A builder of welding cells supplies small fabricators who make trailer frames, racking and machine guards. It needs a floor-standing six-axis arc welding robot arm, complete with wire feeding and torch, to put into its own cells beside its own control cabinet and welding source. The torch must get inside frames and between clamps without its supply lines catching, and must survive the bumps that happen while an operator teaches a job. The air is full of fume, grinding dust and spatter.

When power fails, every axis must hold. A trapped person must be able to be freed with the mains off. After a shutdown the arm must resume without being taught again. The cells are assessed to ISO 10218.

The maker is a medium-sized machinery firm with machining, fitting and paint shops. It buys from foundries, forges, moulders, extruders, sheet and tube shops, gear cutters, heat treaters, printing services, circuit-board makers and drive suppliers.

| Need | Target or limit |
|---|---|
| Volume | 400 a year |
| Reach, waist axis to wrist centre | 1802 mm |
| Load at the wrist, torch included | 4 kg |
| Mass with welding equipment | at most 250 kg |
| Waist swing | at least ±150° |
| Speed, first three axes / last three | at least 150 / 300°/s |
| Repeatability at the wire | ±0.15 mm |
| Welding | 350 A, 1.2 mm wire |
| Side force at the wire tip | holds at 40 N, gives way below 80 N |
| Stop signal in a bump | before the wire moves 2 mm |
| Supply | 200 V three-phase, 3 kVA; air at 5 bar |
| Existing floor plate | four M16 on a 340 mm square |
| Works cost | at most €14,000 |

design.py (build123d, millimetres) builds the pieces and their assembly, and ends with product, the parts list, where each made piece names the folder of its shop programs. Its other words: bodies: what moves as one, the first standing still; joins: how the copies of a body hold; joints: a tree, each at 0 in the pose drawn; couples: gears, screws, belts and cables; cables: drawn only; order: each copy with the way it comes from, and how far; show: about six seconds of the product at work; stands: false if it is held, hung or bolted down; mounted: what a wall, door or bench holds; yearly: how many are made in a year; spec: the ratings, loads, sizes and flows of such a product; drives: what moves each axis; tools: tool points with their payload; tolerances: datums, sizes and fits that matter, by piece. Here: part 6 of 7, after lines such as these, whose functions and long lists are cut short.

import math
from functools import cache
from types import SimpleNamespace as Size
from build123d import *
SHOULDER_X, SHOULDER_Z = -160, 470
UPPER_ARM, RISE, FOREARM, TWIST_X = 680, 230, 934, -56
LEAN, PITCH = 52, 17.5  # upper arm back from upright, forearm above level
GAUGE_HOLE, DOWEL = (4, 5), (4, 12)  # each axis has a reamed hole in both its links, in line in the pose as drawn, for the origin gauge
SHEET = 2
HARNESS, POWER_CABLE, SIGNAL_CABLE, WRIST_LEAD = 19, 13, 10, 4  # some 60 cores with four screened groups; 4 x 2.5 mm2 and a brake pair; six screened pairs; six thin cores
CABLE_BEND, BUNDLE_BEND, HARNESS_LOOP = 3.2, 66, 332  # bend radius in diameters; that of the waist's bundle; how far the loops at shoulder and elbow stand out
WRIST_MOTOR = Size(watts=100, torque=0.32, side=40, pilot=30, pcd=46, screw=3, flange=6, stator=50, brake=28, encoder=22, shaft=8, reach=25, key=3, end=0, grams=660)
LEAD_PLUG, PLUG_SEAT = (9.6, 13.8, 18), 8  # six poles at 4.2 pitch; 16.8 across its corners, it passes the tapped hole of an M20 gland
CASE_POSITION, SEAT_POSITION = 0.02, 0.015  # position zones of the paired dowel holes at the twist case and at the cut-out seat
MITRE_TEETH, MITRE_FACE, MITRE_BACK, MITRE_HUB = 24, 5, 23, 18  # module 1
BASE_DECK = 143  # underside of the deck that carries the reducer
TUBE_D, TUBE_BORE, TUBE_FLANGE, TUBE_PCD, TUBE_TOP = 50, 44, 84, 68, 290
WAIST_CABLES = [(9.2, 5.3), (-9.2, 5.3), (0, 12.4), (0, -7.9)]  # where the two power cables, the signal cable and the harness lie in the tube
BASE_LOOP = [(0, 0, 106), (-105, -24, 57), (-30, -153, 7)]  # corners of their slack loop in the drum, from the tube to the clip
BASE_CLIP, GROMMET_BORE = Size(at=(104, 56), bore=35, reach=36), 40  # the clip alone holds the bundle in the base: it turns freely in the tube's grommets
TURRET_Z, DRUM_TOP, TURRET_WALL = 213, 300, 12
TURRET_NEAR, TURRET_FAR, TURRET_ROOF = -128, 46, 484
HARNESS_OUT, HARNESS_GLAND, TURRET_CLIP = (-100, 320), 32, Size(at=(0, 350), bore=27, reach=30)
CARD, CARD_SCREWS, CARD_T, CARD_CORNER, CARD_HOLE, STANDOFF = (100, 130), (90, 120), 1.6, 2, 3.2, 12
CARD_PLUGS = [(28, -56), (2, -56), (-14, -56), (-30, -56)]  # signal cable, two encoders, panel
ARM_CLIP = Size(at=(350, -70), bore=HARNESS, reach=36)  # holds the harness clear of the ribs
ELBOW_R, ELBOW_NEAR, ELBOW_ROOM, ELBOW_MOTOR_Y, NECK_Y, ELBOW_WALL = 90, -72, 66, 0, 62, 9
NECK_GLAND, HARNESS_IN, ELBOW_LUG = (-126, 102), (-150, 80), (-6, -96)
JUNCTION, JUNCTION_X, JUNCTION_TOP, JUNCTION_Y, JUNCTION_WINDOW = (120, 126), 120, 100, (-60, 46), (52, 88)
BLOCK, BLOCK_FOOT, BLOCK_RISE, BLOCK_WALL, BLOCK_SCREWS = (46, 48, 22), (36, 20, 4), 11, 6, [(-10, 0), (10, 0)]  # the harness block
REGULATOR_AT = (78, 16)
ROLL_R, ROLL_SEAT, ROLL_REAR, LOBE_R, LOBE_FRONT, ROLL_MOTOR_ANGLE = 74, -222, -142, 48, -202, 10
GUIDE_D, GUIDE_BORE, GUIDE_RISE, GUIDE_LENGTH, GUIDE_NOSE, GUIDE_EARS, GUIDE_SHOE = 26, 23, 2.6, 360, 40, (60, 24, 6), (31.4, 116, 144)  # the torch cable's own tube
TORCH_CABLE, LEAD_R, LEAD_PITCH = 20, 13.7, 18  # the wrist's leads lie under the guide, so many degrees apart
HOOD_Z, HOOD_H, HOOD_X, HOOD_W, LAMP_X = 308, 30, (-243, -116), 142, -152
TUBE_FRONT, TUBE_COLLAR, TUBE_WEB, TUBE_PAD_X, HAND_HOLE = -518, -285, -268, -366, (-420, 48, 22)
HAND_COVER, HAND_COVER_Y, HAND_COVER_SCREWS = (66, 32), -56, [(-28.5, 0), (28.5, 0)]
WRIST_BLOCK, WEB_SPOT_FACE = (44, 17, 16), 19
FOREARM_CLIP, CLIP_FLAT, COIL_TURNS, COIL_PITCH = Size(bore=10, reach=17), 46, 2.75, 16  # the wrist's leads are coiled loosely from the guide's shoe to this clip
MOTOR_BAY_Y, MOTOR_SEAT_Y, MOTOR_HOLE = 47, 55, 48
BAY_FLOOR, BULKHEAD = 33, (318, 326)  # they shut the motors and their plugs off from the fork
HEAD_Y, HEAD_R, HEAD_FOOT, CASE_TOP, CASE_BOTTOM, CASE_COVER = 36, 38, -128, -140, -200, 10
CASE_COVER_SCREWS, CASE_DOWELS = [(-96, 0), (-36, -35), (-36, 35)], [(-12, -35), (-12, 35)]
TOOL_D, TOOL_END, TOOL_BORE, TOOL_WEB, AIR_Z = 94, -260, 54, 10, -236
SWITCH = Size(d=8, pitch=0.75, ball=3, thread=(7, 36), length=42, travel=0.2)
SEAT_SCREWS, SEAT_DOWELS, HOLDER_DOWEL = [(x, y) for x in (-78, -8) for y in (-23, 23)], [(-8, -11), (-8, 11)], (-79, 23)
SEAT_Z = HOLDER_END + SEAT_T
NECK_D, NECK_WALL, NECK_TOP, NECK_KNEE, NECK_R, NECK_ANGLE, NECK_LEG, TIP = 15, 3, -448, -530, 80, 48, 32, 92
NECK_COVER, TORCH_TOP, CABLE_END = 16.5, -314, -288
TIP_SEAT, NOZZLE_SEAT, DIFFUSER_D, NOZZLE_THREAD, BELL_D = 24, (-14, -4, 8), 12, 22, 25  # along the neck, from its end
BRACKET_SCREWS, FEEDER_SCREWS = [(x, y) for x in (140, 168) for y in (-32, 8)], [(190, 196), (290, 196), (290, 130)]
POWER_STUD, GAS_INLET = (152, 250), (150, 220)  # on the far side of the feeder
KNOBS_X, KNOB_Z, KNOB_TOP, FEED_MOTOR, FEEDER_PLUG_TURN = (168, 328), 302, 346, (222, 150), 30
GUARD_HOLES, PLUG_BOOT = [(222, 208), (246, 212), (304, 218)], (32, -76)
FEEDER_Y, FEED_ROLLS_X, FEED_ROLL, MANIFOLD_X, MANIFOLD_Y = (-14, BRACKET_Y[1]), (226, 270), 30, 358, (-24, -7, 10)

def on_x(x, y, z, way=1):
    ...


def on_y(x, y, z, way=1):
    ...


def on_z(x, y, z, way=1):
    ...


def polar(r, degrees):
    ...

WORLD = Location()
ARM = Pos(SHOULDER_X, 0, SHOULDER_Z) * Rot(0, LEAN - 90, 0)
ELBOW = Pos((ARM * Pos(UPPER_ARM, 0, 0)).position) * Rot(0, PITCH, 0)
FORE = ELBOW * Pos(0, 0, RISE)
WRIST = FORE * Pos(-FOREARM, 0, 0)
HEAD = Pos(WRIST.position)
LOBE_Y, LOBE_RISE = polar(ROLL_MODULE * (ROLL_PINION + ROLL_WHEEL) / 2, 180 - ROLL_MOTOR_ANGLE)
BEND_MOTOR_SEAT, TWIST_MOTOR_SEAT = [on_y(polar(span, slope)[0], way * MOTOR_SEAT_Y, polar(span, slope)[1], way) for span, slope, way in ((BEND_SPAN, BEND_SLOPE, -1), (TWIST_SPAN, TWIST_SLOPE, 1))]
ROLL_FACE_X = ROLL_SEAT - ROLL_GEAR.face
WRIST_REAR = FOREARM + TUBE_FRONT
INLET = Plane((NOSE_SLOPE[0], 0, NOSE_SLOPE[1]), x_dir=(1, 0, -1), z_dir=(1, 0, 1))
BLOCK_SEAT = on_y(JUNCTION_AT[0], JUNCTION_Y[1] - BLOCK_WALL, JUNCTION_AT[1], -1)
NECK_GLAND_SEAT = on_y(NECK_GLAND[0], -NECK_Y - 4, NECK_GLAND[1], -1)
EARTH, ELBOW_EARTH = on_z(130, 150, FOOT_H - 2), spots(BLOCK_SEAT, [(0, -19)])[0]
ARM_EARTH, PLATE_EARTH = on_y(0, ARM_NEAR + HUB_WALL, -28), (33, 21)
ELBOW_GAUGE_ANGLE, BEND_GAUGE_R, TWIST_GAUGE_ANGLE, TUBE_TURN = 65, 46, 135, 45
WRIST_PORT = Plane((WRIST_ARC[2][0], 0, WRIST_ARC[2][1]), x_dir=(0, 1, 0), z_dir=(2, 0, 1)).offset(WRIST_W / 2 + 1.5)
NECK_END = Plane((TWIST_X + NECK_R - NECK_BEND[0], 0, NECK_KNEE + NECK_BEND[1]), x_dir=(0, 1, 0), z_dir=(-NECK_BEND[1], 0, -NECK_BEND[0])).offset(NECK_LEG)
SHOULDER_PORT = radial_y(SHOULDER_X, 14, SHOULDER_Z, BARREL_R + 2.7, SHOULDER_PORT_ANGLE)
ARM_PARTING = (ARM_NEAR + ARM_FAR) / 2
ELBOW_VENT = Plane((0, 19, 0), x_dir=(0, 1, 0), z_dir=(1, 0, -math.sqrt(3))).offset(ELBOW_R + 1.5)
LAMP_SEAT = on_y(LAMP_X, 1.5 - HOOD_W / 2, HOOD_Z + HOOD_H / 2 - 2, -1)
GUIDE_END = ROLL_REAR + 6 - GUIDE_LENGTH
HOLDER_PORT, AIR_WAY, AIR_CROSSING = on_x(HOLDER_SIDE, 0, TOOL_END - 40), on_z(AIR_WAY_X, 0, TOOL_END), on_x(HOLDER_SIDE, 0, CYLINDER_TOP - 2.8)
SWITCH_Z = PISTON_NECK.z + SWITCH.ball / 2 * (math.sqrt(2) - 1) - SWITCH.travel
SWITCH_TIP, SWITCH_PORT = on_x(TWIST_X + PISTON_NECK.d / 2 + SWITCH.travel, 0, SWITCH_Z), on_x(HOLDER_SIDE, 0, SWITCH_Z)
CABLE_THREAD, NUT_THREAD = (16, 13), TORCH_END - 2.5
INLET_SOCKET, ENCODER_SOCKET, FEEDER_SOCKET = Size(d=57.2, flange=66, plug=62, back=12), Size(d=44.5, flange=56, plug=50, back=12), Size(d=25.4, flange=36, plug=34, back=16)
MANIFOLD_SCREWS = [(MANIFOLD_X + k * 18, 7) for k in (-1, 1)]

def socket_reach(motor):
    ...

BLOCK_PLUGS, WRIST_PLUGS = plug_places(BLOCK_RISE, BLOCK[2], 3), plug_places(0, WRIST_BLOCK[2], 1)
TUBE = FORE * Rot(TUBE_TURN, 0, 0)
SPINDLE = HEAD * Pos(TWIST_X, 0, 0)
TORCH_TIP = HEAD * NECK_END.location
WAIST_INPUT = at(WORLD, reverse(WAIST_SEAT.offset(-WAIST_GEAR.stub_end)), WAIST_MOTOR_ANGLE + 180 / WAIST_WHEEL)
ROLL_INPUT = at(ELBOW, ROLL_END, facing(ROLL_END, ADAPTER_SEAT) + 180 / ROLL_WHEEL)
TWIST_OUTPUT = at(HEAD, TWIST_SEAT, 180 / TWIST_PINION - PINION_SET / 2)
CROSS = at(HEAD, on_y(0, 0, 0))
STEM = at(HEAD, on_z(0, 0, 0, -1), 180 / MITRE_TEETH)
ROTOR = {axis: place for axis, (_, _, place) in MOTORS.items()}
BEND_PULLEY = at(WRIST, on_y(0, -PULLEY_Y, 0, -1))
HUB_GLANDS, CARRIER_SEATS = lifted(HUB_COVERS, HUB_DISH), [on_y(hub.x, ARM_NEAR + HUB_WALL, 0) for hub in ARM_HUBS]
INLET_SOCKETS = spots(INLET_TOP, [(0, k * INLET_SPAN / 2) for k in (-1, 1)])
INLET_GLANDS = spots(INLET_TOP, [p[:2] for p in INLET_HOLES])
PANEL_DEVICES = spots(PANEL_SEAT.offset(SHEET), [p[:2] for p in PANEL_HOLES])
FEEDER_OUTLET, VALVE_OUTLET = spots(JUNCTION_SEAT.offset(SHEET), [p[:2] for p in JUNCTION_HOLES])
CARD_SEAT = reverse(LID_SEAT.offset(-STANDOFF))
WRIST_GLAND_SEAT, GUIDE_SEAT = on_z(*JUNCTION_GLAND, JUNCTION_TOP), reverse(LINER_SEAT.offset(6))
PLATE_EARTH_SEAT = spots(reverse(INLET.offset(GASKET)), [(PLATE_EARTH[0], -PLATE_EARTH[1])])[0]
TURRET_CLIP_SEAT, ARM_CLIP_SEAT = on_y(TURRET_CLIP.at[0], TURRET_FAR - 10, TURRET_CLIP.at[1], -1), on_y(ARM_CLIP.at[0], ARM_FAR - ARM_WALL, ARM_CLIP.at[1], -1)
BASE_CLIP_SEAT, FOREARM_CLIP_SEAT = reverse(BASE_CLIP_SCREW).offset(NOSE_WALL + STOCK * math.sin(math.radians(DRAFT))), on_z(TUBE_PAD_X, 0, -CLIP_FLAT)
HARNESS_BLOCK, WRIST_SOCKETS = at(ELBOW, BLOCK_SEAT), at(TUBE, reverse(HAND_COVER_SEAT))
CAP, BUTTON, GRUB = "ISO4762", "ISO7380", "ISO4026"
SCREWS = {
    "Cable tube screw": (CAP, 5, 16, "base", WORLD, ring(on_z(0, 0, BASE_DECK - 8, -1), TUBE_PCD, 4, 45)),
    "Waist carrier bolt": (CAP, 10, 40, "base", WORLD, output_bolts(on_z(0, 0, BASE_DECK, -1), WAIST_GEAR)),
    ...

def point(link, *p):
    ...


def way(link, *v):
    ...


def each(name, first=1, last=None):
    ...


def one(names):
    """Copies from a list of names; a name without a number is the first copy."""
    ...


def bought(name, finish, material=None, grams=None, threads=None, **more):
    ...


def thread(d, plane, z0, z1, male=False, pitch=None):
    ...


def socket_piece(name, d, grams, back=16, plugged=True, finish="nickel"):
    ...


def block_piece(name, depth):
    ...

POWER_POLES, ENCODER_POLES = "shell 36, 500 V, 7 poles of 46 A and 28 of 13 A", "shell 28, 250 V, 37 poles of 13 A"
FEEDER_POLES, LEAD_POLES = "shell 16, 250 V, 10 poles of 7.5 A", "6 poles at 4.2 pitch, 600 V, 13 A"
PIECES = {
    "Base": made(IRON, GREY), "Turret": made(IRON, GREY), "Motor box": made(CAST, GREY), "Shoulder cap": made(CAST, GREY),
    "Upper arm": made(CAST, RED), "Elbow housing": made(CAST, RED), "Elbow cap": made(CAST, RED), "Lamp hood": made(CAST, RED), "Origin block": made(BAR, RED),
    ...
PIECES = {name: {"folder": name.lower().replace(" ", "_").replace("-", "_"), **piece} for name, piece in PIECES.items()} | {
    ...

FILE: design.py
    "Feeder socket": socket_piece(f"keyed circular panel socket, {FEEDER_POLES}", FEEDER_SOCKET.d, 45),
    "Signal socket": socket_piece("keyed circular panel socket M12, 5 poles, 60 V, 4 A", 12, 15, plugged=False, finish="black paint"),
    "Inlet plug": bought(f"keyed angled circular plug, {POWER_POLES}", "black paint", "aluminium", 380, [thread(INLET_SOCKET.d, Plane.XY, 3, 16)]),
    "Encoder plug": bought(f"keyed angled circular plug, {ENCODER_POLES}", "black paint", "aluminium", 260, [thread(ENCODER_SOCKET.d, Plane.XY, 3, 16)]),
    "Feeder plug": bought(f"keyed angled circular plug, {FEEDER_POLES}", "dark grey paint", "aluminium", 110, [thread(FEEDER_SOCKET.d, Plane.XY, 3, 16)]),
    "Brake release button": bought("lit square push button with guard, 16 mm, 24 V 3 A", "#e08a30 plastic", "PC", 14, [thread(16, Plane.XY, 0, -12, True)]),
    "Harness block": block_piece(f"frame with twelve clip-in keyed sockets, each {LEAD_POLES}", 8), "Wrist block": block_piece(f"frame with four clip-in keyed sockets, each {LEAD_POLES}", 7),
    "Lead plug": bought(f"keyed crimp plug, {LEAD_POLES}", "#d8d4c4 plastic", "PA6 V0"),
    "Cut-out switch": bought("precision ball plunger switch M8 x 0.75, two break contacts, 24 V 20 mA, forced open after 0.2, stroke 2", "bright steel", "stainless steel", 12,
                             [thread(SWITCH.d, Plane.XY, *SWITCH.thread, True, SWITCH.pitch)]), "Switch nut": {"bought": "ISO4035 M8x0.75"},
    "Air regulator": bought("miniature filter regulator, relieving, 0.5 to 7 bar", "#3c3d40 plastic", "aluminium and PC", 180, [thread(6, Plane.XY, 0, -10, True)]),
    "Servo lamp": bought("amber LED signal lamp, M16, 24 V 0.5 W", "#e0a820 plastic", "PC", 12, [thread(16, Plane.XY, 0, -12, True)]),
    "Wire feeder": bought("four-roll wire feeder, 42 V 110 W motor with encoder", "#303134 plastic", "PA6-GF30 and steel", 4600, [thread(6, on_y(x, FEEDER_Y[1], z), 0, -14) for x, z in FEEDER_SCREWS]),
    "Feeder knob": bought("fluted pressure knob, 38 across, tapped M8", "#b9b4a6 plastic", "PA6", threads=[thread(8, Plane.XY, 0, 20)]),
    "Torch cable plug": bought("central plug of the torch cable, 350 A", "#333436 plastic", "brass and PA6", 320, [thread(26, on_x(0, 0, RISE), 122, 136)]),
    "Gas valve": bought("gas solenoid valve 24 V 4 W, on a block with hose couplings", "nickel", "brass", 650, [thread(6, on_z(x, y, JUNCTION_TOP), 0, -13) for x, y in MANIFOLD_SCREWS]),
    "Cable nipple": bought("crimp nipple of the torch cable, M16 x 1.5, 350 A", "brass", "brass", threads=[thread(CABLE_THREAD[0], Plane.XY, 0, 2.5 - CABLE_THREAD[1], True)]),
    "Neck cover": bought("glass and silicone insulating hose, 15 bore, 250 C", "#4a4440 rubber", "silicone"),
    "Nozzle seat": bought("nozzle insulator of a 350 A torch, mica and ceramic, 600 C, with brass threads", "#4a4038 plastic", "ceramic and brass", 14,
                          [thread(DIFFUSER_D, Plane.XY, 0, NOZZLE_SEAT[2], pitch=1), thread(NOZZLE_THREAD, Plane.XY, NOZZLE_SEAT[1] + 2, NOZZLE_SEAT[2], True, 1)]),
    "Contact tip": bought("contact tip M6 for 1.2 mm wire", "copper", "copper", threads=[thread(6, Plane.XY, 0, -7, True)]),
    "Air fitting": bought("push-in fitting M5 for 4 mm tube", "nickel", "brass", threads=[thread(5, Plane.XY, 0, -4, True)]),
    **{name: {"bought": f"{standard} M{d}x{length}", "finish": "zinc steel" if standard == BUTTON else "blackened steel"} for name, (standard, d, length, *_) in SCREWS.items()},
}
PIECES["Wire feeder"]["threads"] += [thread(26, on_x(0, 0, RISE), 122, 136, True), *[thread(8, on_z(x, 0, KNOB_Z), 0, 16, True) for x in KNOBS_X]]


def casing(name, k=1):
    return [f"{name} motor {part}-{k}" for part in ("stator", "brake", "encoder")]


BODIES = {
    "base": one("Base, Waist reducer output"),
    "turret": one("Turret, Waist seal, Waist reducer case, Waist O-ring, Shoulder seal, Shoulder reducer case, Shoulder O-ring, Shoulder cap, Motor box, Box lid, Battery card, Side panel, "
                  "Brake release button, Panel nut-1, Eye bolt-1, Eye bolt-2, Harness gland-1, Grease nipple-1, Grease nipple-4, Waist grease plug, Grease plug-1, Turret clip, Stop tongue") + casing("Main") + casing("Main", 2) + each("Card spacer", 1, 4) + each("Signal socket", 1, 2)
              + each("Signal socket nut", 1, 2),
    "upper arm": one("Upper arm, Shoulder reducer output, Elbow reducer output, Shoulder hub cover, Elbow hub cover, Arm hatch, Shoulder face O-ring, Elbow face O-ring, Arm clip, Arm earth lug")
                 + one("Shoulder clamp ring, Elbow clamp ring") + each("Shoulder dowel", 1, 2) + each("Elbow dowel", 1, 2) + each("Harness gland", 2, 3) + each("Gland nut", 1, 2) + each("Grease nipple", 2, 3),
    "elbow": one("Elbow housing, Elbow seal, Elbow reducer case, Elbow O-ring, Elbow cap, Origin block, Lamp hood, Servo lamp, Metal gland-1, Metal gland-3, Small gland-1, Panel nut-2, Harness block, Junction plate, "
                 "Feeder socket, Feeder socket nut, Feeder plug, Harness gland-4, Small grease nipple-1, Roll reducer case, Roll O-ring, Roll ring, Motor adapter, Roll liner, Feeder bracket, Wire feeder, "
                 "Torch cable plug, Gas valve, Liner O-ring, Adapter O-ring, Roll pinion seal, Grease plug-2, Grease plug-3, Elbow earth lug, Cable guide, Air regulator")
             + casing("Elbow") + casing("Roll") + each("Feeder knob", 1, 2) + each("Lead plug", 1, 12),
    "forearm": one("Forearm tube, Roll reducer output, Roll seal, Wrist body, Bend belt cover, Twist belt cover, Motor plate-1, Motor plate-2, Bend belt, Twist belt, Bend reducer case, "
                   "Bearing 6810 outer ring-1, Roll face O-ring, Hand hole cover, Wrist block, Wrist dowel, Forearm clip, Cable sleeve, Wrist vent") + casing("Wrist") + casing("Wrist", 2) + each("Lead plug", 13, 16),
    "head": one("Head, Bend reducer output, Trunnion, Bearing 6810 inner ring-1, Bearing 608 outer ring-1, Bearing 608 outer ring-2, Bearing 6200 outer ring, Twist reducer case, Twist case, Twist cover, "
                "Bearing 6809 outer ring, Bearing 6810 outer ring-2, Small grease nipple-2, Small grease nipple-3, Grease plug-4, Twist grease plug, Bend clamp ring, Cross shaft seal") + each("Dowel", 1, 4) + each("Bend dowel", 1, 2),
    "tool": one("Twist spindle, Cable bush, Bearing 6809 inner ring, Bearing 6810 inner ring-2, Tool flange, Torch holder, Holder plate, Air fitting, Torch sleeve, Torch body, Key pin, Cable nipple, "
                "Neck connector, Neck O-ring, Hand nut, Torch neck, Neck cover, Gas diffuser, Contact tip, Nozzle seat, Gas nozzle, Tool dowel, Wave spring, Hand nut cover, "
                "Cut-out piston, Piston O-ring, Piston stem O-ring, Cut-out ring, Cut-out seat, Cut-out switch, Switch nut, Seating spring, Air way plug, Air crossing plug, Small gland-3, Loop cover") + each("Seat pin", 1, 3) + each("Holder dowel", 1, 3),
    "waist input": one("Waist reducer input, Waist wheel"), "waist rotor": one("Main motor rotor-1, Waist pinion, Waist pinion washer"),
    "shoulder rotor": one("Main motor rotor-2, Shoulder reducer input"), "elbow rotor": one("Elbow motor rotor, Elbow reducer input"),
    "roll input": one("Roll reducer input, Roll wheel"), "roll rotor": one("Roll motor rotor, Roll pinion, Roll pinion washer"),
    "bend input": one("Bend reducer input, Bend pulley"), "bend rotor": one("Wrist motor rotor-1, Small pulley-1"),
    "twist pinion": one("Twist reducer output, Twist pinion, Twist pinion half, Scissor spring, Scissor pin-1, Scissor pin-2, Pinion circlip"),
    "stem shaft": one("Stem shaft, Twist reducer input, Mitre gear-2, Mitre pin-2, Stem key, Bearing 6200 inner ring"),
    "cross shaft": one("Cross shaft, Mitre gear-1, Mitre pin-1, Pulley key, Small pulley-3, Pulley shim, Bearing 608 inner ring-1, Bearing 608 inner ring-2"), "twist rotor": one("Wrist motor rotor-2, Small pulley-2"),
}
for name, (_, _, _, body, _, _) in SCREWS.items():
    BODIES[body] += each(name)

UP, DOWN, FAR, NEAR = [0, 0, 1], [0, 0, -1], [0, 1, 0], [0, -1, 0]
AHEAD, BEHIND, ABOVE, BELOW = way(FORE, -1, 0, 0), way(FORE, 1, 0, 0), way(FORE, 0, 0, 1), way(FORE, 0, 0, -1)
ALONG_TIP, OUT_OF_INLET = way(TORCH_TIP, 0, 0, 1), list(INLET.z_dir)


def hinge(name, on, moves, place, axis, span=None):
    return {"name": name, "type": "hinge", "on": on, "moves": moves, "at": point(place, 0, 0, 0), "axis": axis, **({"range": span} if span else {})}


def couple(follows, drive, pair, **how):
    return {"follows": follows, "drive": drive, "between": one(pair), **how}


def drive(joint, motor, k, rated, peak, speed, **more):
    return {"joint": joint, "by": [f"{motor} motor stator-{k}", f"{motor} motor rotor-{k}"], "rated": rated, "peak": peak, "speed": speed, "brake": True, **more}


def put(names, source=None, travel=40):
    names = one(names) if isinstance(names, str) else names
    return {"put": names, **({"from": source, "travel": travel} if source else {})}


def fit(group, source, travel):
    return put(["@" + group], source, travel)


def tighten(name, first=1, last=None):
    _, _, length, _, link, planes = SCREWS[name]
    return put(each(name, first, last), way(link, *planes[first - 1].z_dir), length + 2)


def group(name, *steps):
    return {"group": name, "steps": list(steps)}


def whole_motor(name, k=1):
    return put(casing(name, k) + [f"{name} motor rotor-{k}"])

def bearing(number, k=1):
    return [f"Bearing {number} {side} ring-{k}" for side in ("outer", "inner")]


def back(v):
    return [-c for c in v]


ORDER = [
    put("Base"), put("Base clip", FAR, 20), tighten("Base clip screw"),
    group("waist reducer", put("Waist reducer case, Waist reducer output, Waist reducer input"), put("Waist O-ring", UP), put("Waist face O-ring", DOWN),
          put("Waist wheel", UP), tighten("Waist wheel screw")),
    group("waist motor", whole_motor("Main"), put("Waist pinion", DOWN, 50), put("Waist pinion washer", DOWN), tighten("Waist pinion screw")),
    group("turret", put("Turret"), put("Turret clip", [1, 0, 0], 120), tighten("Turret clip screw"),
          put("Waist seal", DOWN, 70), fit("waist reducer", DOWN, 60), tighten("Waist case bolt"), fit("waist motor", UP, 260), tighten("Waist motor screw"),
          put("Motor box", UP, 210), tighten("Motor box screw")),
    group("cable tube", put("Waist cable tube"), put("Cable tube O-ring", UP, 150), put("Waist grommet-1", DOWN), put("Waist grommet-2", UP)),
    fit("turret", UP, 50), tighten("Waist carrier bolt"), put("Stop tongue", FAR, 20), tighten("Turret stop screw"), fit("cable tube", DOWN, 300), tighten("Cable tube screw"),
    group("shoulder reducer", put("Shoulder reducer case, Shoulder reducer output"), put("Shoulder O-ring", NEAR), put("Shoulder face O-ring", FAR), put(each("Shoulder dowel", 1, 2), FAR)),
    fit("shoulder reducer", FAR, 50), tighten("Shoulder case bolt"), put("Shoulder seal", NEAR, 160),
    group("shoulder motor", whole_motor("Main", 2), put("Shoulder reducer input", FAR, 50), tighten("Shoulder input screw")),
    fit("shoulder motor", NEAR, 240), tighten("Shoulder motor screw"),
    put("Harness gland-1", FAR, 12), put("Grease nipple-1", NEAR), put("Grease nipple-4", list(SHOULDER_PORT.z_dir), 10), put("Waist grease plug", FAR), put("Grease plug-1", UP), put("Eye bolt-1, Eye bolt-2", UP),
    put("Upper arm", FAR), put("Shoulder clamp ring", FAR, 90), tighten("Shoulder carrier bolt"), put("Grease nipple-2, Grease nipple-3", FAR, 90),
    put("Arm earth lug", FAR, 90), tighten("Arm earth screw"), put("Arm clip", NEAR, 100), tighten("Arm clip screw"),
    group("elbow reducer", put("Elbow reducer case, Elbow reducer output"), put("Elbow O-ring", NEAR), put("Elbow face O-ring", FAR), put(each("Elbow dowel", 1, 2), FAR)),
    group("elbow motor", whole_motor("Elbow"), put("Elbow reducer input", FAR), tighten("Elbow input screw")),
    group("roll reducer", put("Roll reducer case, Roll reducer output, Roll reducer input"), put("Roll O-ring", BEHIND, 50), put("Roll face O-ring", AHEAD),
          put("Roll wheel", BEHIND), tighten("Roll wheel screw")),
    group("adapter", put("Motor adapter"), put("Roll pinion seal", AHEAD), put("Adapter O-ring", AHEAD)),
    group("roll motor", whole_motor("Roll"), fit("adapter", AHEAD, 40), tighten("Roll motor screw"), put("Roll pinion", AHEAD), put("Roll pinion washer", AHEAD), tighten("Roll pinion screw")),
    group("elbow", put("Elbow housing"), fit("elbow reducer", FAR, 50), tighten("Elbow case bolt"), put("Elbow seal", NEAR, 100), fit("elbow motor", NEAR, 170), tighten("Elbow motor screw"),
          fit("roll reducer", AHEAD, 60), put("Roll ring", AHEAD), tighten("Roll case screw"), put("Liner O-ring", BEHIND), put("Roll liner", BEHIND, 140), tighten("Liner screw"),
          put("Small grease nipple-1, Grease plug-3", BEHIND), put("Grease plug-2", way(ELBOW, *ELBOW_VENT.z_dir)),
          fit("roll motor", BEHIND, 65), tighten("Adapter screw"), put("Harness gland-4", FAR), put("Metal gland-1", NEAR), put("Metal gland-3", ABOVE), put("Origin block", NEAR, 50), tighten("Origin block screw"),
          put("Elbow earth lug", NEAR, 120), tighten("Elbow earth screw"), put("Harness block", NEAR, 120), tighten("Harness block screw")),
    fit("elbow", NEAR, 40), put("Elbow clamp ring", FAR, 90), tighten("Elbow carrier bolt"),
    group("forearm tube", put("Forearm tube"), put("Roll seal", BEHIND), put("Wrist dowel", AHEAD)),
    fit("forearm tube", AHEAD, 40), tighten("Roll output screw"), {"put": one("Forearm clip"), "path": [way(TUBE, 0, 0, 6), [170 * c for c in AHEAD]]},
    tighten("Forearm clip screw"), put("Cable guide", BEHIND, GUIDE_LENGTH + 10), tighten("Guide screw"),
    group("wrist body", put("Wrist body"), put("Cable sleeve", BEHIND, 110), put("Wrist vent", way(WRIST, *WRIST_PORT.z_dir))), fit("wrist body", AHEAD, 60),
    *[{"put": [name], "path": [[34 * c for c in BEHIND], way(TUBE, 0, p.origin.Y, p.origin.Z)]} for name, p in zip(each("Wrist screw"), SCREWS["Wrist screw"][5])], tighten("Blanking screw"),
    # The dowels slide in by hand, with grease, so that no press loads the crossed roller bearing; the head's blind slots keep them in.
    group("bend reducer", put("Bend reducer case, Bend reducer output, Bend reducer input"), put(each("Bend dowel", 1, 2), FAR)),
    put("Head", DOWN, 120), fit("bend reducer", NEAR, 40), tighten("Bend case screw"), put("Bend clamp ring", FAR, 100), tighten("Bend output screw"),
    put("Small grease nipple-2", [1, 0, 0]), put("Grease plug-4", NEAR),
    group("stem", put("Stem shaft"), put(bearing(6200), UP), put("Mitre gear-2", UP), put("Mitre pin-2", way(STEM, 1, 0, 0), 20), put("Stem key", way(STEM, 1, 0, 0), 10)),
    fit("stem", DOWN, 140), put("Stem keeper screw", [-1, 0, 0], 50),  # a sleeve presses on the bearing's outer ring
    group("twist cover", put("Twist cover"), put(bearing(6810, 2), UP)),
    # A sleeve presses on the bearing's inner ring, through the cover's opening.
    group("spindle", put("Twist spindle"), fit("twist cover", DOWN, 40), put("Tool dowel", DOWN), put("Cable bush", UP, 90), put("Wave spring", UP)),
    group("pinion half", put("Twist pinion half"), put("Scissor pin-2", UP)),
    group("pinion", put("Twist pinion"), put("Scissor pin-1", DOWN), put("Scissor spring", DOWN), fit("pinion half", DOWN, 20), put("Pinion circlip", DOWN, 10)),
    group("twist case", put("Twist case"), put("Dowel-1, Dowel-2", UP), put("Dowel-3, Dowel-4", DOWN), put("Twist reducer case, Twist reducer output, Twist reducer input", UP, 60), tighten("Twist reducer screw"),
          fit("pinion", DOWN, 40), tighten("Twist pinion screw"), put(bearing(6809), DOWN, 60), fit("spindle", DOWN, 70),
          tighten("Case cover screw"), put("Twist grease plug", DOWN), put("Small grease nipple-3", FAR)),
    fit("twist case", DOWN, 40), tighten("Case rear screw"), tighten("Case front screw"),
    group("cross shaft", put("Cross shaft"), put(bearing(608, 2), FAR, 40)),
    # A stepped sleeve presses on the shaft and on both rings of its bearing, and an anvil backs both rings of the other.
    group("trunnion", put("Trunnion"), put(bearing(6810), NEAR), put("Cross shaft seal", NEAR), put(bearing(608), NEAR), fit("cross shaft", FAR, 80), put("Mitre gear-1", NEAR), put("Mitre pin-1", [1, 0, 0], 20),
          put("Pulley shim", FAR), put("Pulley key", [1, 0, 0], 10), put("Small pulley-3", FAR), tighten("Twist pulley set screw")),
    fit("trunnion", FAR, 60), tighten("Trunnion screw"),
    group("bend motor", whole_motor("Wrist"), put("Motor plate-1", NEAR), tighten("Bend motor screw"), put("Small pulley-1", NEAR), tighten("Bend motor set screw")),
    group("twist motor", whole_motor("Wrist", 2), put("Motor plate-2", FAR), tighten("Twist motor screw"), put("Small pulley-2", FAR), tighten("Twist motor set screw")),
    put("Bend pulley", NEAR), tighten("Bend pulley set screw"), fit("bend motor", NEAR, 120), fit("twist motor", FAR, 120),
    # The belts are endless: each is laid over its pulleys while the motor plate is slack, and tensioned by sliding the plate
    {"put": ["Bend belt-1"], "in_place": "wound"}, {"put": ["Twist belt-1"], "in_place": "wound"}, tighten("Bend plate screw"), tighten("Twist plate screw"),
    put("Bend belt cover", NEAR), tighten("Bend cover screw"), put("Twist belt cover", FAR), tighten("Twist cover screw"),
    put(each("Lead plug", 1, 12), NEAR, 100),
    group("hand hole", put("Hand hole cover"), put("Wrist block", way(TUBE, 0, 1, 0)), tighten("Wrist block screw"), put(each("Lead plug", 13, 16), way(TUBE, 0, 1, 0))),
    fit("hand hole", way(TUBE, 0, -1, 0), 30), tighten("Hand hole screw"),
    group("shoulder hub cover", put("Shoulder hub cover"), put("Harness gland-2", FAR), put("Gland nut-1", NEAR)),
    group("elbow hub cover", put("Elbow hub cover"), put("Harness gland-3", FAR), put("Gland nut-2", NEAR)),
    fit("shoulder hub cover", FAR, 30), fit("elbow hub cover", FAR, 30), tighten("Hub cover screw"), put("Arm hatch", NEAR, 20), tighten("Hatch screw"),
    put("Shoulder cap", NEAR, 70), tighten("Shoulder cap screw"), put("Elbow cap", NEAR, 80), tighten("Elbow cap screw"),
    group("hood", put("Lamp hood"), put("Servo lamp", NEAR)), fit("hood", ABOVE, 50), tighten("Hood screw"),
    group("lid", put("Box lid"), put(each("Card spacer", 1, 4), [-1, 0, 0]), tighten("Spacer screw"), put("Battery card", [-1, 0, 0]), tighten("Card screw")), fit("lid", [1, 0, 0], 50), tighten("Lid screw"),
    group("panel", put("Side panel"), put("Brake release button, Signal socket-1, Signal socket-2", NEAR), put("Panel nut-1, Signal socket nut-1, Signal socket nut-2", FAR)),
    fit("panel", NEAR, 40), tighten("Panel screw"),
    group("junction", put("Junction plate"), put("Feeder socket, Small gland-1", NEAR), put("Feeder socket nut, Panel nut-2", FAR)), fit("junction", NEAR, 30), tighten("Junction screw"), put("Feeder plug", NEAR),
    group("inlet", put("Inlet plate"), put("Inlet socket, Encoder socket", OUT_OF_INLET), put("Inlet socket nut, Encoder socket nut", back(OUT_OF_INLET)),
          put("Metal gland-2, Small gland-2", OUT_OF_INLET), put("Metal gland nut, Panel nut-3", back(OUT_OF_INLET)),
          tighten("Plate earth screw"), put("Plate earth lug", back(OUT_OF_INLET)), put("Earth nut", back(OUT_OF_INLET))),
    put("Inlet gasket", OUT_OF_INLET), put(each("Gasket spacer", 1, 6), OUT_OF_INLET),
    fit("inlet", OUT_OF_INLET, 30), tighten("Inlet screw"), put("Inlet plug, Encoder plug", OUT_OF_INLET), put("Earth lug", UP), tighten("Earth screw"),
    put("Air regulator", ABOVE, 20), put("Feeder bracket", ABOVE, 20), tighten("Bracket screw", 1, 4), put("Gas valve", BELOW), tighten("Bracket screw", 5, 6),
    put("Wire feeder", ABOVE, 120), tighten("Feeder screw"), put(each("Feeder knob", 1, 2), ABOVE), put("Torch cable plug", AHEAD, 20),
    put("Tool flange", DOWN), tighten("Tool flange screw"), put("Small gland-3", [1, 0, 0], 12),
    group("torch body", put("Torch sleeve"), put("Torch body", UP, 140), put("Key pin", FAR, 20), put("Cable nipple", UP)),
    group("ring", put("Cut-out ring"), put(each("Seat pin", 1, 3), DOWN)),
    group("seated torch", put("Cut-out seat"), fit("ring", UP, 20), fit("torch body", DOWN, 125), tighten("Sleeve set screw")),
    group("piston", put("Cut-out piston"), put("Piston O-ring", DOWN, 15), put("Piston stem O-ring", UP, 15)),
    group("holder", put("Torch holder"), put("Air way plug, Holder dowel-1", UP), put(each("Holder dowel", 2, 3), DOWN), put("Air fitting, Air crossing plug", [1, 0, 0]),
          put("Seating spring", DOWN, 50), fit("piston", DOWN, 50)),
    fit("holder", DOWN, 20), tighten("Holder screw"), fit("seated torch", DOWN, 115), tighten("Seat screw"), put("Cut-out switch", [1, 0, 0]), put("Switch nut", [1, 0, 0]),
    put("Holder plate", NEAR), tighten("Holder plate screw"), put("Loop cover", [1, 0, 0], 60), tighten("Loop cover screw"),
    group("soldered neck", put("Neck connector"), put("Hand nut", DOWN), put("Torch neck", DOWN), put("Gas diffuser", ALONG_TIP)),
    group("neck", put(["@soldered neck"]), put("Neck O-ring", UP, 15), *[{"put": one(name), "along": "Torch neck-1"} for name in ("Neck cover", "Hand nut cover")],
          put("Contact tip", ALONG_TIP), put("Nozzle seat", ALONG_TIP, 90), put("Gas nozzle", ALONG_TIP, 70)),
    fit("neck", DOWN, 50),
]

JOINS = [[*one(pair), "press"] for pair in (
    "Waist seal, Turret", "Shoulder seal, Turret", "Elbow seal, Elbow housing", "Roll seal, Forearm tube", "Dowel-1, Twist case", "Dowel-2, Twist case", "Dowel-3, Twist case", "Dowel-4, Twist case",
    "Bearing 6810 inner ring-1, Trunnion", "Bearing 6810 inner ring-2, Twist spindle", "Bearing 6809 outer ring, Twist case", "Bearing 6200 inner ring, Stem shaft",
    "Bearing 608 outer ring-1, Trunnion", "Bearing 608 outer ring-2, Trunnion", "Bearing 608 inner ring-1, Cross shaft", "Bearing 608 inner ring-2, Cross shaft", "Bearing 6810 outer ring-2, Twist cover",
    "Bearing 6200 outer ring, Head", "Roll pinion seal, Motor adapter", "Tool dowel, Twist spindle", "Cable bush, Twist spindle", "Key pin, Torch sleeve", "Waist grommet-1, Waist cable tube",
    "Waist grommet-2, Waist cable tube", "Cable sleeve, Wrist body", "Cross shaft seal, Trunnion", "Scissor pin-1, Twist pinion", "Scissor pin-2, Twist pinion half",
    "Wrist dowel, Forearm tube", "Mitre pin-1, Cross shaft", "Mitre pin-2, Stem shaft",
    "Torch body, Torch sleeve", "Torch sleeve, Cut-out ring", "Hand nut, Hand nut cover")]
JOINS += [[copy, host, "press"] for copies, host in ((each("Holder dowel", 1, 3), "Torch holder-1"), (each("Seat pin", 1, 3), "Cut-out ring-1"),
                                                    (each("Shoulder dowel", 1, 2), "Shoulder reducer output-1"), (each("Elbow dowel", 1, 2), "Elbow reducer output-1"),
                                                    (each("Lead plug", 1, 12), "Harness block-1"), (each("Lead plug", 13, 16), "Wrist block-1")) for copy in copies]
JOINS += [[*one(pair), "solder"] for pair in ("Gas diffuser, Torch neck", "Neck connector, Torch neck")]  # silver solder
JOINS += [[*one("Cut-out piston, Cut-out ring"), "rests"]]  # the spring and the air press it there
JOINS += [[*one("Pinion circlip, Twist pinion"), "snap"]]

# Electrics. The controller, with the fuses and breakers, and the welding source stand in a cabinet of their own, whose two cables end at the inlet socket and the smaller encoder socket.
#   200 V servo rails, from six amplifiers: waist and shoulder 1600 W, 9 A (27 A peak), on 2.5 mm2 and the inlet's 46 A poles; elbow 750 W, 4 A (12 A), on 1 mm2; roll 200 W, 1.5 A (4.5 A), on 0.5 mm2;
#     bend and twist 100 W, 1.1 A (3.3 A), on 0.25 mm2; these four on 13 A poles throughout. From the inlet socket, two power cables go to the main motors, and the arm harness to the harness block.
#     There each lead has a plug of its own. Those of bend and twist go on to the wrist block, under the forearm's hand hole, where the two motors' flying leads plug in.
#   Earth: a lead of its own to the screws on base, inlet plate, upper arm and elbow housing, and a core in each power cable to the motor's frame, which earths the link that it is bolted to.
#   24 V, 4 A brake rail, from the safety board's brake outputs: 2 x 0.9 A, 0.42 A, 0.36 A and 2 x 0.3 A, a pair of cores in each motor's power cable.
#   24 V, 1 A release rail, from a standby battery in the cabinet, outside the stop chain: it is live with the door open, the stop pressed or the mains off.
#     While the guarded button on the turret is held, it feeds, by the panel lead, the one brake that the cabinet's key switch has chosen. The motor's windings are shorted, so that a link sinks slowly.
#   5 V, 1 A encoder rail and six serial lines, from the servo processor: encoder socket, signal cable, battery card, and from there a lead to each main encoder.
#     Without mains, the card's 3.6 V cells keep the encoders' count of turns. The other four encoders, with the cells' backup, branch off the signal cable
#     into the arm harness, and go on from the harness block; the branch is not drawn
#   42 V, 3.5 A from the feeder amplifier and 24 V, 0.5 A from the sequencer, through the two inlet glands, the arm harness and the block: feeder motor and encoder, gas valve, servo lamp, cut-out switch.
#   350 A from the welding source: outer bundle, welding cable, the feeder's insulated stud, torch cable, nipple, torch body, connector, neck, diffuser, contact tip. It returns by the work lead.
#   The stop buttons on pendant and cabinet, the cage door and the torch's cut-out open a two-channel chain, which drops the servo contactors and the brake rail. The arm has no fan.
#     The cut-out switch's two break contacts are forced open by its plunger. They reach the safety board by the torch cable, the trigger lead, the feeder's lead and the arm harness.
#   The cables that cross joints are made for 360 degrees of torsion a metre. They are gripped on both sides of each joint, laid untwisted at the middle of its range, and twist in the free length between:
#     580 at the waist, from the base's clip to the turret's (295 degrees a metre); 480 at shoulder and elbow, from gland to gland (255 and 285); 500 at the roll, from the guide's shoe to the forearm's clip (300).
#     The harness is drawn in from the base with its small socket housings on, one after the other through the M32 holes; the split glands then close round it.
def cable(d, *runs, finish="black rubber"):
    """Each run is (body, link, points); a point may give the cable's direction as its fourth entry."""
    stations = [(body, link, p) for body, link, *points in runs for p in points]
    places = [Vector(point(link, *p[:3])) for _, link, p in stations]
    legs = [(b - a).normalized() for a, b in zip(places, places[1:])]
    through = []
    for (body, link, p), place, before, after in zip(stations, places, legs[:1] + legs, legs + legs[-1:]):
        heading = Vector(way(link, *p[3])) if len(p) > 3 else before + after
        through.append([body, [round(c, 3) for c in place], [round(c, 4) for c in heading.normalized()]])
    return {"d": d, "finish": finish, "through": through}


def port(plane, height=0, across=(0, 0), heading=1):
    """A cable's point on the axis of a socket or gland."""
    return (*plane.from_local_coords((*across, height)), tuple(plane.z_dir * heading))


PX, NX, PY, NY, PZ, NZ = (1, 0, 0), (-1, 0, 0), (0, 1, 0), (0, -1, 0), (0, 0, 1), (0, 0, -1)
HARNESS_OUT_SEAT, HARNESS_IN_SEAT = on_y(HARNESS_OUT[0], TURRET_FAR, HARNESS_OUT[1]), on_y(HARNESS_IN[0], NECK_Y, HARNESS_IN[1])
CARD_FACE, GLAND_TOP = CARD_SEAT.offset(CARD_T), HUB_GLANDS[0].origin.Y + SHEET + 18


def bent(d, *corners, r=0, beside=(0, 0, 0)):
    """Points along a line of corners, each of them rounded. In a bundle, a cable starts so far beside that line, and keeps its place."""
    corners, beside, r = [Vector(*p[:3]) for p in corners], Vector(beside), r or CABLE_BEND * d
    points = [(corners[0] + beside, corners[1] - corners[0])]
    for before, here, after in zip(corners, corners[1:], corners[2:]):
        a, b = (here - before).normalized(), (after - here).normalized()
        angle, pivot = a.get_angle(b), Axis((0, 0, 0), a.cross(b))
        inward, steps = pivot.direction.cross(a) * r, math.ceil(angle / 24)
        centre = here - a * r * math.tan(math.radians(angle / 2)) + inward
        arc = [(centre + (beside - inward).rotate(pivot, angle * k / steps), a.rotate(pivot, angle * k / steps)) for k in range(steps + 1)]
        points += [p for p in arc if (p[0] - points[-1][0]).length > 0.5]
        beside = beside.rotate(pivot, angle)
    end = corners[-1] + beside
    return [(*p, tuple(heading)) for p, heading in points if (p - end).length > 0.5] + [(*end, tuple(corners[-1] - corners[-2]))]


def up_the_waist(d, k, socket, across, lead, *corners):
    """From an inlet socket to the base's clip, and on in the bundle: round its loop and up the cable tube."""
    x, y, z = BASE_CLIP_SEAT.offset(BASE_CLIP.reach).origin
    down = bent(d, (0, 0, BASE_DECK + 20), *BASE_LOOP, (x - 30, y, z), (x + 7, y, z), r=BUNDLE_BEND, beside=(*WAIST_CABLES[k], 0))
    clip, *loop = [(*p[:3], back(p[3])) for p in reversed(down)]
    start = [port(INLET_SOCKETS[socket], -INLET_SOCKET.back - h, across) for h in (0, lead[0])]
    return ("base", WORLD, *bent(d, *start, *corners, (clip[0] + lead[1], *clip[1:3]), clip), *loop)


def through_clip(d, k, across, lead, *corners):
    """Out of the cable tube, through the turret's clip, and on."""
    x, y, z = TURRET_CLIP_SEAT.offset(TURRET_CLIP.reach).origin + Vector(*across)
    return ("turret", WORLD, (*WAIST_CABLES[k], TUBE_TOP, PZ), (x, y, z - 7, PZ), *bent(d, (x, y, z + 7), (x, y, z + lead), *corners))


def harness_loop(start, end):
    """Straight out of one gland, across, and straight into the other; one of the two lies on the joint's axis."""
    return bent(HARNESS, start, (start[0], HARNESS_LOOP, start[2]), (end[0], HARNESS_LOOP, end[2]), end)


def from_block(row, column, lead=0):
    x, y, z = BLOCK_PLUGS[4 * row + column].origin
    return port(BLOCK_SEAT, z + LEAD_PLUG[2] + lead, (x, y))


def off_block(d, row, column, lead, *corners):
    return bent(d, from_block(row, column), from_block(row, column, lead), *corners)


def through_neck(d, row, column, lead, shift, across):
    """From the harness block, over the elbow motor and out of the neck's gland."""
    way_over = [(x, y + shift[0], z + shift[1]) for x, y, z in ((105, -38, 31), (73, -21, 34), (34, -11, 41), (-92, -19, 73))]
    return off_block(d, row, column, lead, *way_over, port(NECK_GLAND_SEAT, -40, across), port(NECK_GLAND_SEAT, 20, across))


def to_wrist(k, row, column, lead, drop):
    """One of the four leads that lie under the cable guide. From its shoe they are coiled to the forearm's clip; the roll winds the coil up or lets it out, between 25 and 34 of radius."""
    a, b = polar(3.4, -90 * k - 45)
    side, under = polar(LEAD_R, LEAD_PITCH * (k - 1.5) - 90)
    ahead, out = WRIST_LEAD * (0.5 - k // 2), WRIST_LEAD * (k % 2 - 0.5)
    shoe, r, steps = GUIDE_SEAT.origin.X - GUIDE_SHOE[2], CLIP_FLAT - FOREARM_CLIP.reach + out, round(8 * COIL_TURNS)
    coil = []
    for turns in [n / 8 for n in range(steps, -1, -1)]:
        y, z = polar(r, TUBE_TURN - 90 + 360 * turns)
        coil.append((TUBE_PAD_X + ahead + COIL_PITCH * turns, y, z, (-COIL_PITCH / math.tau, z, -y)))
    lead_in = bent(WRIST_LEAD, (shoe, side, under), (shoe - 12, side, under), tuple(Vector(coil[0][:3]) - Vector(coil[0][3]).normalized() * (24 + 2.5 * out)), coil[0])
    block = (HAND_HOLE[0] + WRIST_BLOCK[0] / 2, HAND_COVER_Y + WRIST_BLOCK[2] - 1, 0)
    lead_out = bent(WRIST_LEAD, (TUBE_PAD_X, 7, out - r), (TUBE_PAD_X, -26, out - r), (block[0] + 22, *block[1:]), block, r=16, beside=(ahead, 0, -out))
    return cable(WRIST_LEAD, ("elbow", ELBOW, *off_block(WRIST_LEAD, row, column, lead, port(WRIST_GLAND_SEAT, -drop, (a, b)), port(WRIST_GLAND_SEAT, 20, (a, b))),
                              (50, side - 18, 150 + 2 * a), (-40, side - 4, 160 + 2 * a), (ROLL_REAR + 24, side, RISE + under, NX)),
                 ("elbow", FORE, *lead_in, *coil[1:steps // 2]), ("forearm", FORE, *coil[steps // 2:-2]), ("forearm", TUBE, *lead_out))


def to_motor(k, socket, y):
    """A wrist motor's flying lead: from its plug in the wrist block, past the cable sleeve, and over the floor of the motor bay."""
    plug, floor = Plane(WRIST.inverse() * WRIST_SOCKETS * WRIST_PLUGS[k].location).offset(LEAD_PLUG[2]), BAY_FLOOR + 6
    x, side, height = plug.origin.X, *polar(31, 170 - 10 * k)
    corners = [(x - 14, side, height), (WRIST_REAR, side, height), *([(BULKHEAD[1] + 22, y, floor), (socket, y, floor)] if socket < BULKHEAD[0] else [(socket, y, floor - 12)])]
    return cable(WRIST_LEAD, ("forearm", WRIST, *bent(WRIST_LEAD, port(plug), port(plug, 14), *corners, (socket, y, 60))))


BEND_SOCKET_X, TWIST_SOCKET_X = BEND_MOTOR_SEAT.origin.X - socket_reach(WRIST_MOTOR) + 1.5, TWIST_MOTOR_SEAT.origin.X + socket_reach(WRIST_MOTOR) - 1.5
LEADS_Y = [WRIST_MOTOR.stator + WRIST_MOTOR.brake / 2 - MOTOR_SEAT_Y, WRIST_MOTOR.stator + WRIST_MOTOR.brake + WRIST_MOTOR.encoder / 2 - MOTOR_SEAT_Y]
CABLES = [
    # from the cabinet; the two that pass glands end in the splice of the arm harness, under the waist
    *[cable(22, ("base", WORLD, (*p.from_local_coords((62, 0, height)), (1, 0, -1)), (420, p.origin.Y, 22), (560, p.origin.Y, 11, PX))) for p, height in zip(INLET_SOCKETS, (50, 46))],
    cable(13, ("base", WORLD, *bent(13, (192, -58, 99), port(INLET_GLANDS[0], -33), port(INLET_GLANDS[0], 20)), (285, 0, 206, PX), (437, 0, 102), (600, 0, 7, PX))),
    cable(10, ("base", WORLD, *bent(10, (128, -68, 74), port(INLET_GLANDS[1], -38), port(INLET_GLANDS[1], 20)), (323, 0, 168, PX), (415, 0, 100), (560, -16, 6, PX))),
    # waist and shoulder: power with brake, encoders, panel
    cable(POWER_CABLE, up_the_waist(POWER_CABLE, 0, 0, (7, 13), (35, 18)), through_clip(POWER_CABLE, 0, (6.6, -2), 43, (34, -38, 421))),
    cable(POWER_CABLE, up_the_waist(POWER_CABLE, 1, 0, (5, -19), (16, 31)), through_clip(POWER_CABLE, 1, (-6.6, -2), 41, (-47, -39, 412), (-75, -82, 440), (-93, -132, 467))),
    cable(SIGNAL_CABLE, up_the_waist(SIGNAL_CABLE, 2, 1, (0, -3), (16, 32), (162, -41, 55)),
          through_clip(SIGNAL_CABLE, 2, (0, 7.6), 62, (28, 12, 454), (160, 12, 454), port(CARD_FACE, 20, CARD_PLUGS[0]), port(CARD_FACE, 0, CARD_PLUGS[0]))),
    cable(5, ("turret", WORLD, port(CARD_FACE, 0, CARD_PLUGS[1]), (150, -88, 452, NX), (62, -84, 457), (40.5, -55, 457, PY))),
    cable(5, ("turret", WORLD, port(CARD_FACE, 0, CARD_PLUGS[2]), (150, -95, 458, NX), (30, -96, 450), (-50, -80, 425), (-86, -108, 428), (-94, -156, 426), (-100, -173, 455, PZ))),
    *[cable(4, ("turret", WORLD, port(CARD_FACE, 0, (CARD_PLUGS[3][0] + 4 * (k - 1), CARD_PLUGS[3][1])), (150, -102, 456 - 4 * k, NX), (40, -103, 446 - 4 * k), (4 * k - 8, -80, p.origin.Z + 24), port(p, depth)))
      for k, (p, depth) in enumerate(zip(PANEL_DEVICES, (-24, -16, -16)))],
    # arm harness, with a loop at shoulder and elbow
    cable(HARNESS, up_the_waist(HARNESS, 3, 0, (-10, -13), (21, 25)),
          ("turret", WORLD, *bent(HARNESS, (*WAIST_CABLES[3], TUBE_TOP), (*WAIST_CABLES[3], TUBE_TOP + 19), (35, -64, 415), (-163, -89, 340), port(HARNESS_OUT_SEAT, -27), port(HARNESS_OUT_SEAT, -9)),
           *harness_loop(port(HARNESS_OUT_SEAT, 18), (SHOULDER_X, GLAND_TOP, SHOULDER_Z))[:-1]),
          ("upper arm", ARM, *bent(HARNESS, (0, GLAND_TOP, 0), (0, ARM_PARTING + 8, 0), *[(x, ARM_PARTING, ARM_CLIP.at[1]) for x in (190, UPPER_ARM - 190)], (UPPER_ARM, ARM_PARTING + 8, 0), (UPPER_ARM, GLAND_TOP, 0))),
          ("elbow", ELBOW, *harness_loop((0, GLAND_TOP, 0), port(HARNESS_IN_SEAT, 18))[1:],
           *bent(HARNESS, port(HARNESS_IN_SEAT, -9), port(HARNESS_IN_SEAT, -68), (-56, -37, 50), (16, -37, 57), (124, -38, -14), (146, 18, 16)))),
    # elbow and roll motors, lamp
    cable(7, ("elbow", ELBOW, *off_block(7, 0, 0, 26, (90, -20, 16), (53, -26, -6), (38, -56, 45), (8, -88, 45)))),
    cable(5, ("elbow", ELBOW, *off_block(5, 2, 0, 16, (97, -17, -3), (51, -33, -1), (38, -108, 36), (10, -119, 42)))),
    cable(6, ("elbow", ELBOW, *through_neck(6, 0, 1, 43, (0, 0), (-3.4, 0)), (-126, -114, 132), (-80, -96, 170), (-64, LOBE_Y, 209.6, PZ))),
    cable(5, ("elbow", ELBOW, *through_neck(5, 2, 1, 20, (-11, 2), (2.6, -2.6)), (-114, -112, 130), (-54, -96, 172), (-32, LOBE_Y, 209.6, PZ))),
    cable(3, ("elbow", ELBOW, *through_neck(3, 1, 0, 10, (1, 4), (2.6, 3)), (-112, -100, 146), (-72, -52, 186), (-84, -36, 250), (-86, 12, 306), (HOOD_X[1], 24, HOOD_Z + 12, NX), (HOOD_X[1] - 34, 24, HOOD_Z + 12, NX),
              (LAMP_X - 10, -10, HOOD_Z + 13), port(LAMP_SEAT, -12))),
    # bend and twist motors: power with brake, encoders
    to_wrist(0, 0, 2, 44, 21), to_wrist(1, 0, 3, 17, 21), to_wrist(2, 2, 2, 31, 38), to_wrist(3, 2, 3, 31, 32),
    to_motor(0, TWIST_SOCKET_X, -LEADS_Y[1]), to_motor(1, TWIST_SOCKET_X, -LEADS_Y[0]), to_motor(2, BEND_SOCKET_X, LEADS_Y[0]), to_motor(3, BEND_SOCKET_X, LEADS_Y[1]),
    # feeder, cut-out and gas valve
    cable(6, ("elbow", ELBOW, from_block(1, 1), port(FEEDER_OUTLET, -16, (-4, 0)))), cable(3, ("elbow", ELBOW, from_block(1, 2), port(FEEDER_OUTLET, -16, (4, 0)))),
    cable(8, ("elbow", ELBOW, (*(FEEDER_OUTLET.location * Rot(0, 0, FEEDER_PLUG_TURN) * Pos(66, 0, 44)).position, (1.7, 0, 1)), (246, -108, 110), port(on_y(FEED_MOTOR[0], FEEDER_Y[0] - 56, FEED_MOTOR[1], -1), heading=-1))),
    cable(5, ("elbow", ELBOW, from_block(1, 3), port(VALVE_OUTLET, -9), port(VALVE_OUTLET, 20), (196, -100, 96), (208, -76, 10), (250, -50, -48), (330, -32, 10), (MANIFOLD_X - 12, -24, JUNCTION_TOP - 30, PZ))),
    # outer bundle, and the wire in its conduit
    cable(44, ("elbow", ELBOW, (MANIFOLD_X + 58, MANIFOLD_Y[1], JUNCTION_TOP - 17, (1, 0, -0.4))), ("base", WORLD, (888, 0, 636, (0.1, 0, -1)), (927, 0, 256), (1120, 0, 22, PX)), finish="#2b2526 rubber"),
    cable(16, ("elbow", ELBOW, (406, 0, RISE, PX), (560, 0, 170)), ("base", WORLD, (1002, 30, 639), (988, 50, 200), (1140, 60, 8, PX))),
    # welding cable, from the bundle over the feeder to its stud
    cable(17, ("elbow", ELBOW, (MANIFOLD_X + 76, 10, JUNCTION_TOP - 8, (0, 0.3, 1)), (436, 44, 190), (372, 55, 306), (226, 52, 346, NX), (POWER_STUD[0], FEEDER_Y[1] + 10, POWER_STUD[1] + 10, NZ))),
    *[cable(8, ("elbow", ELBOW, (MANIFOLD_X + 40, y, JUNCTION_TOP - 12, (1, 0, 1)), (414 + 10 * k, y + 4, 156), (384, y + 10, 208, (-1, 0, 1.4)))) for k, y in enumerate(MANIFOLD_Y)],
    # shielding gas, from the valve to the feeder's torch socket
    cable(12, ("elbow", ELBOW, (MANIFOLD_X - 50, MANIFOLD_Y[1], JUNCTION_TOP - 17, (-1, 0, -0.4)), (246, 4, 36, (-1, 0.4, -0.2)), (186, 56, 80), (GAS_INLET[0], FEEDER_Y[1] + 9, GAS_INLET[1] - 7, PZ))),
    # trigger lead, torch cable, and the wire's liner in the torch
    cable(5, ("elbow", ELBOW, (144, -14, 244, NY), (112, -36, 284), (84, -28, 262), (80, -16, 241, (0, 1, -1)))),
    cable(TORCH_CABLE, ("elbow", ELBOW, (PLUG_BOOT[1], 0, RISE, NX), *[(GUIDE_SEAT.origin.X - z, 0, RISE + GUIDE_RISE, NX) for z in (-GUIDE_EARS[2], GUIDE_SHOE[2])], (GUIDE_END + GUIDE_NOSE, 0, RISE, NX)),
          ("forearm", WRIST, (WRIST_REAR, 0, 0, NX), (280, 0, 0, NX), (130, 0, 44)),
          ("head", HEAD, (-6, 0, 58, NX), (-80, 0, -20, NZ), (TWIST_X, 0, CASE_TOP, NZ)), ("tool", HEAD, (TWIST_X, 0, CABLE_END, NZ))),
    cable(4, ("tool", HEAD, (TWIST_X, 0, CABLE_END, NZ), (TWIST_X, 0, NECK_KNEE, NZ), port(NECK_END, -NECK_LEG), port(NECK_END, TIP_SEAT - 7)), finish="bright steel"),
    # The cut-out's air goes through the regulator into the torch cable. It leaves that in the tool flange, with the switch's lead, and turns with the torch.
    cable(6, ("elbow", ELBOW, (168, REGULATOR_AT[1], JUNCTION_TOP + 57, NX), (REGULATOR_AT[0] + 17, REGULATOR_AT[1], JUNCTION_TOP + 57, NX))),
    cable(4, ("elbow", ELBOW, (REGULATOR_AT[0] - 17, REGULATOR_AT[1], JUNCTION_TOP + 57, NX), (38, 12, 180, PZ), (48, 5, RISE - 16, (0.5, -0.2, 1)))),
    cable(4, ("tool", HEAD, *bent(4, (TWIST_X + 10, -1.5, AIR_Z), (29, -1.5, AIR_Z), (29, 0, TOOL_END - 40), port(HOLDER_PORT, 16)))),
    cable(3, ("tool", HEAD, *bent(3, (TWIST_X + 10, 2.2, AIR_Z), (20, 2.2, AIR_Z), (20, 8, -256), (2, 10, -280), (2, 10, -338), (22, 0, -358), (22, 0, SWITCH_Z), port(SWITCH_TIP, SWITCH.length)))),
    # earth leads: out of the harness at the shoulder's gland to the upper arm, from the harness block to the elbow housing, from the inlet socket to its plate, and to the base
    cable(2.5, ("upper arm", ARM, *bent(2.5, port(HUB_GLANDS[0], -9, (0, 11)), port(HUB_GLANDS[0], -50, (0, 11)), port(ARM_EARTH, 15, (22, 0)), port(ARM_EARTH, 1.5, (22, 0)), port(ARM_EARTH, 1.5, (5, 0)))), finish="#8fae2c rubber"),
    cable(2.5, ("elbow", ELBOW, *bent(2.5, port(BLOCK_SEAT, 9, (-19, BLOCK_RISE - BLOCK[1] / 2)), port(BLOCK_SEAT, 9, (-19, -30)), port(ELBOW_EARTH, 1.5, (-3, -3)))), finish="#8fae2c rubber"),
    cable(3, ("base", WORLD, port(INLET_SOCKETS[0], -INLET_SOCKET.back, (16, 8), -1), (*INLET.from_local_coords((30, -16, -28)), PY), (*PLATE_EARTH_SEAT.from_local_coords((0, 4, 1.5)), (0.4, 1, 0.4))), finish="#8fae2c rubber"),
    cable(5, ("base", WORLD, (*EARTH.from_local_coords((6, 0, 4)), (1, 0, 0.2)), (215, 160, 31), (320, 150, 3, PX), (560, 70, 3)), finish="#8fae2c rubber"),
]


def paired_dowels(places, zone, *levels):
    return {"features": [{"at": [x, y, z], "d": DOWEL[0], "size": "H7", "position": zone} for z in levels for x, y in places]}


product = {
    "name": "Six-axis arc welding robot, 1802 mm reach",
    "yearly": 400,

    "pieces": PIECES,
    "bodies": BODIES,
    "joins": JOINS,
    "tolerances": {
        "Head": paired_dowels(CASE_DOWELS, CASE_POSITION, CASE_TOP + 3), "Twist case": paired_dowels(CASE_DOWELS, CASE_POSITION, CASE_TOP - 3, CASE_BOTTOM + 3),
        "Twist cover": paired_dowels(CASE_DOWELS, CASE_POSITION, CASE_BOTTOM - 3),
        "Torch holder": paired_dowels(SEAT_DOWELS, SEAT_POSITION, SEAT_Z + 3), "Cut-out seat": paired_dowels(SEAT_DOWELS, SEAT_POSITION, SEAT_Z - 3),
    },
    # The controller also limits shoulder and elbow together, which keeps the feeder off the motor box and the torch off the turret;
    # each range is given by itself here
    # Should the controller fail, the waist's stop tongue meets its lug at 172 degrees and halts the arm by 177, before the cables are wrung.
    "joints": [
        hinge("waist", "base", "turret", Pos(0, 0, TURRET_Z), UP, [-170, 170]),
        hinge("shoulder", "turret", "upper arm", ARM, FAR, [-155 - LEAN, 90 - LEAN]),
        hinge("elbow", "upper arm", "elbow", ELBOW, FAR, [-93 + LEAN - PITCH, 180 + LEAN - PITCH]),
        hinge("roll", "elbow", "forearm", FORE * Pos(ROLL_FACE_X, 0, 0), AHEAD, [-150, 150]),
        hinge("bend", "forearm", "head", HEAD, FAR, [-45 + PITCH, 180 + PITCH]),
        hinge("twist", "head", "tool", SPINDLE * Pos(0, 0, CASE_BOTTOM), DOWN, [-200, 200]),
        hinge("waist input", "turret", "waist input", WAIST_INPUT, UP), hinge("waist rotor", "turret", "waist rotor", ROTOR["Waist"], UP),
        hinge("shoulder rotor", "turret", "shoulder rotor", ROTOR["Shoulder"], FAR), hinge("elbow rotor", "elbow", "elbow rotor", ROTOR["Elbow"], FAR),
        hinge("roll input", "elbow", "roll input", ROLL_INPUT, AHEAD), hinge("roll rotor", "elbow", "roll rotor", ROTOR["Roll"], AHEAD),
        hinge("bend input", "forearm", "bend input", BEND_PULLEY, FAR), hinge("bend rotor", "forearm", "bend rotor", ROTOR["Bend"], FAR),
        hinge("twist pinion", "head", "twist pinion", TWIST_OUTPUT, DOWN), hinge("stem shaft", "head", "stem shaft", STEM * Pos(0, 0, MITRE_BACK), DOWN),
        hinge("cross shaft", "head", "cross shaft", CROSS * Pos(0, 0, HEAD_Y), FAR), hinge("twist rotor", "forearm", "twist rotor", ROTOR["Twist"], FAR),
    ],
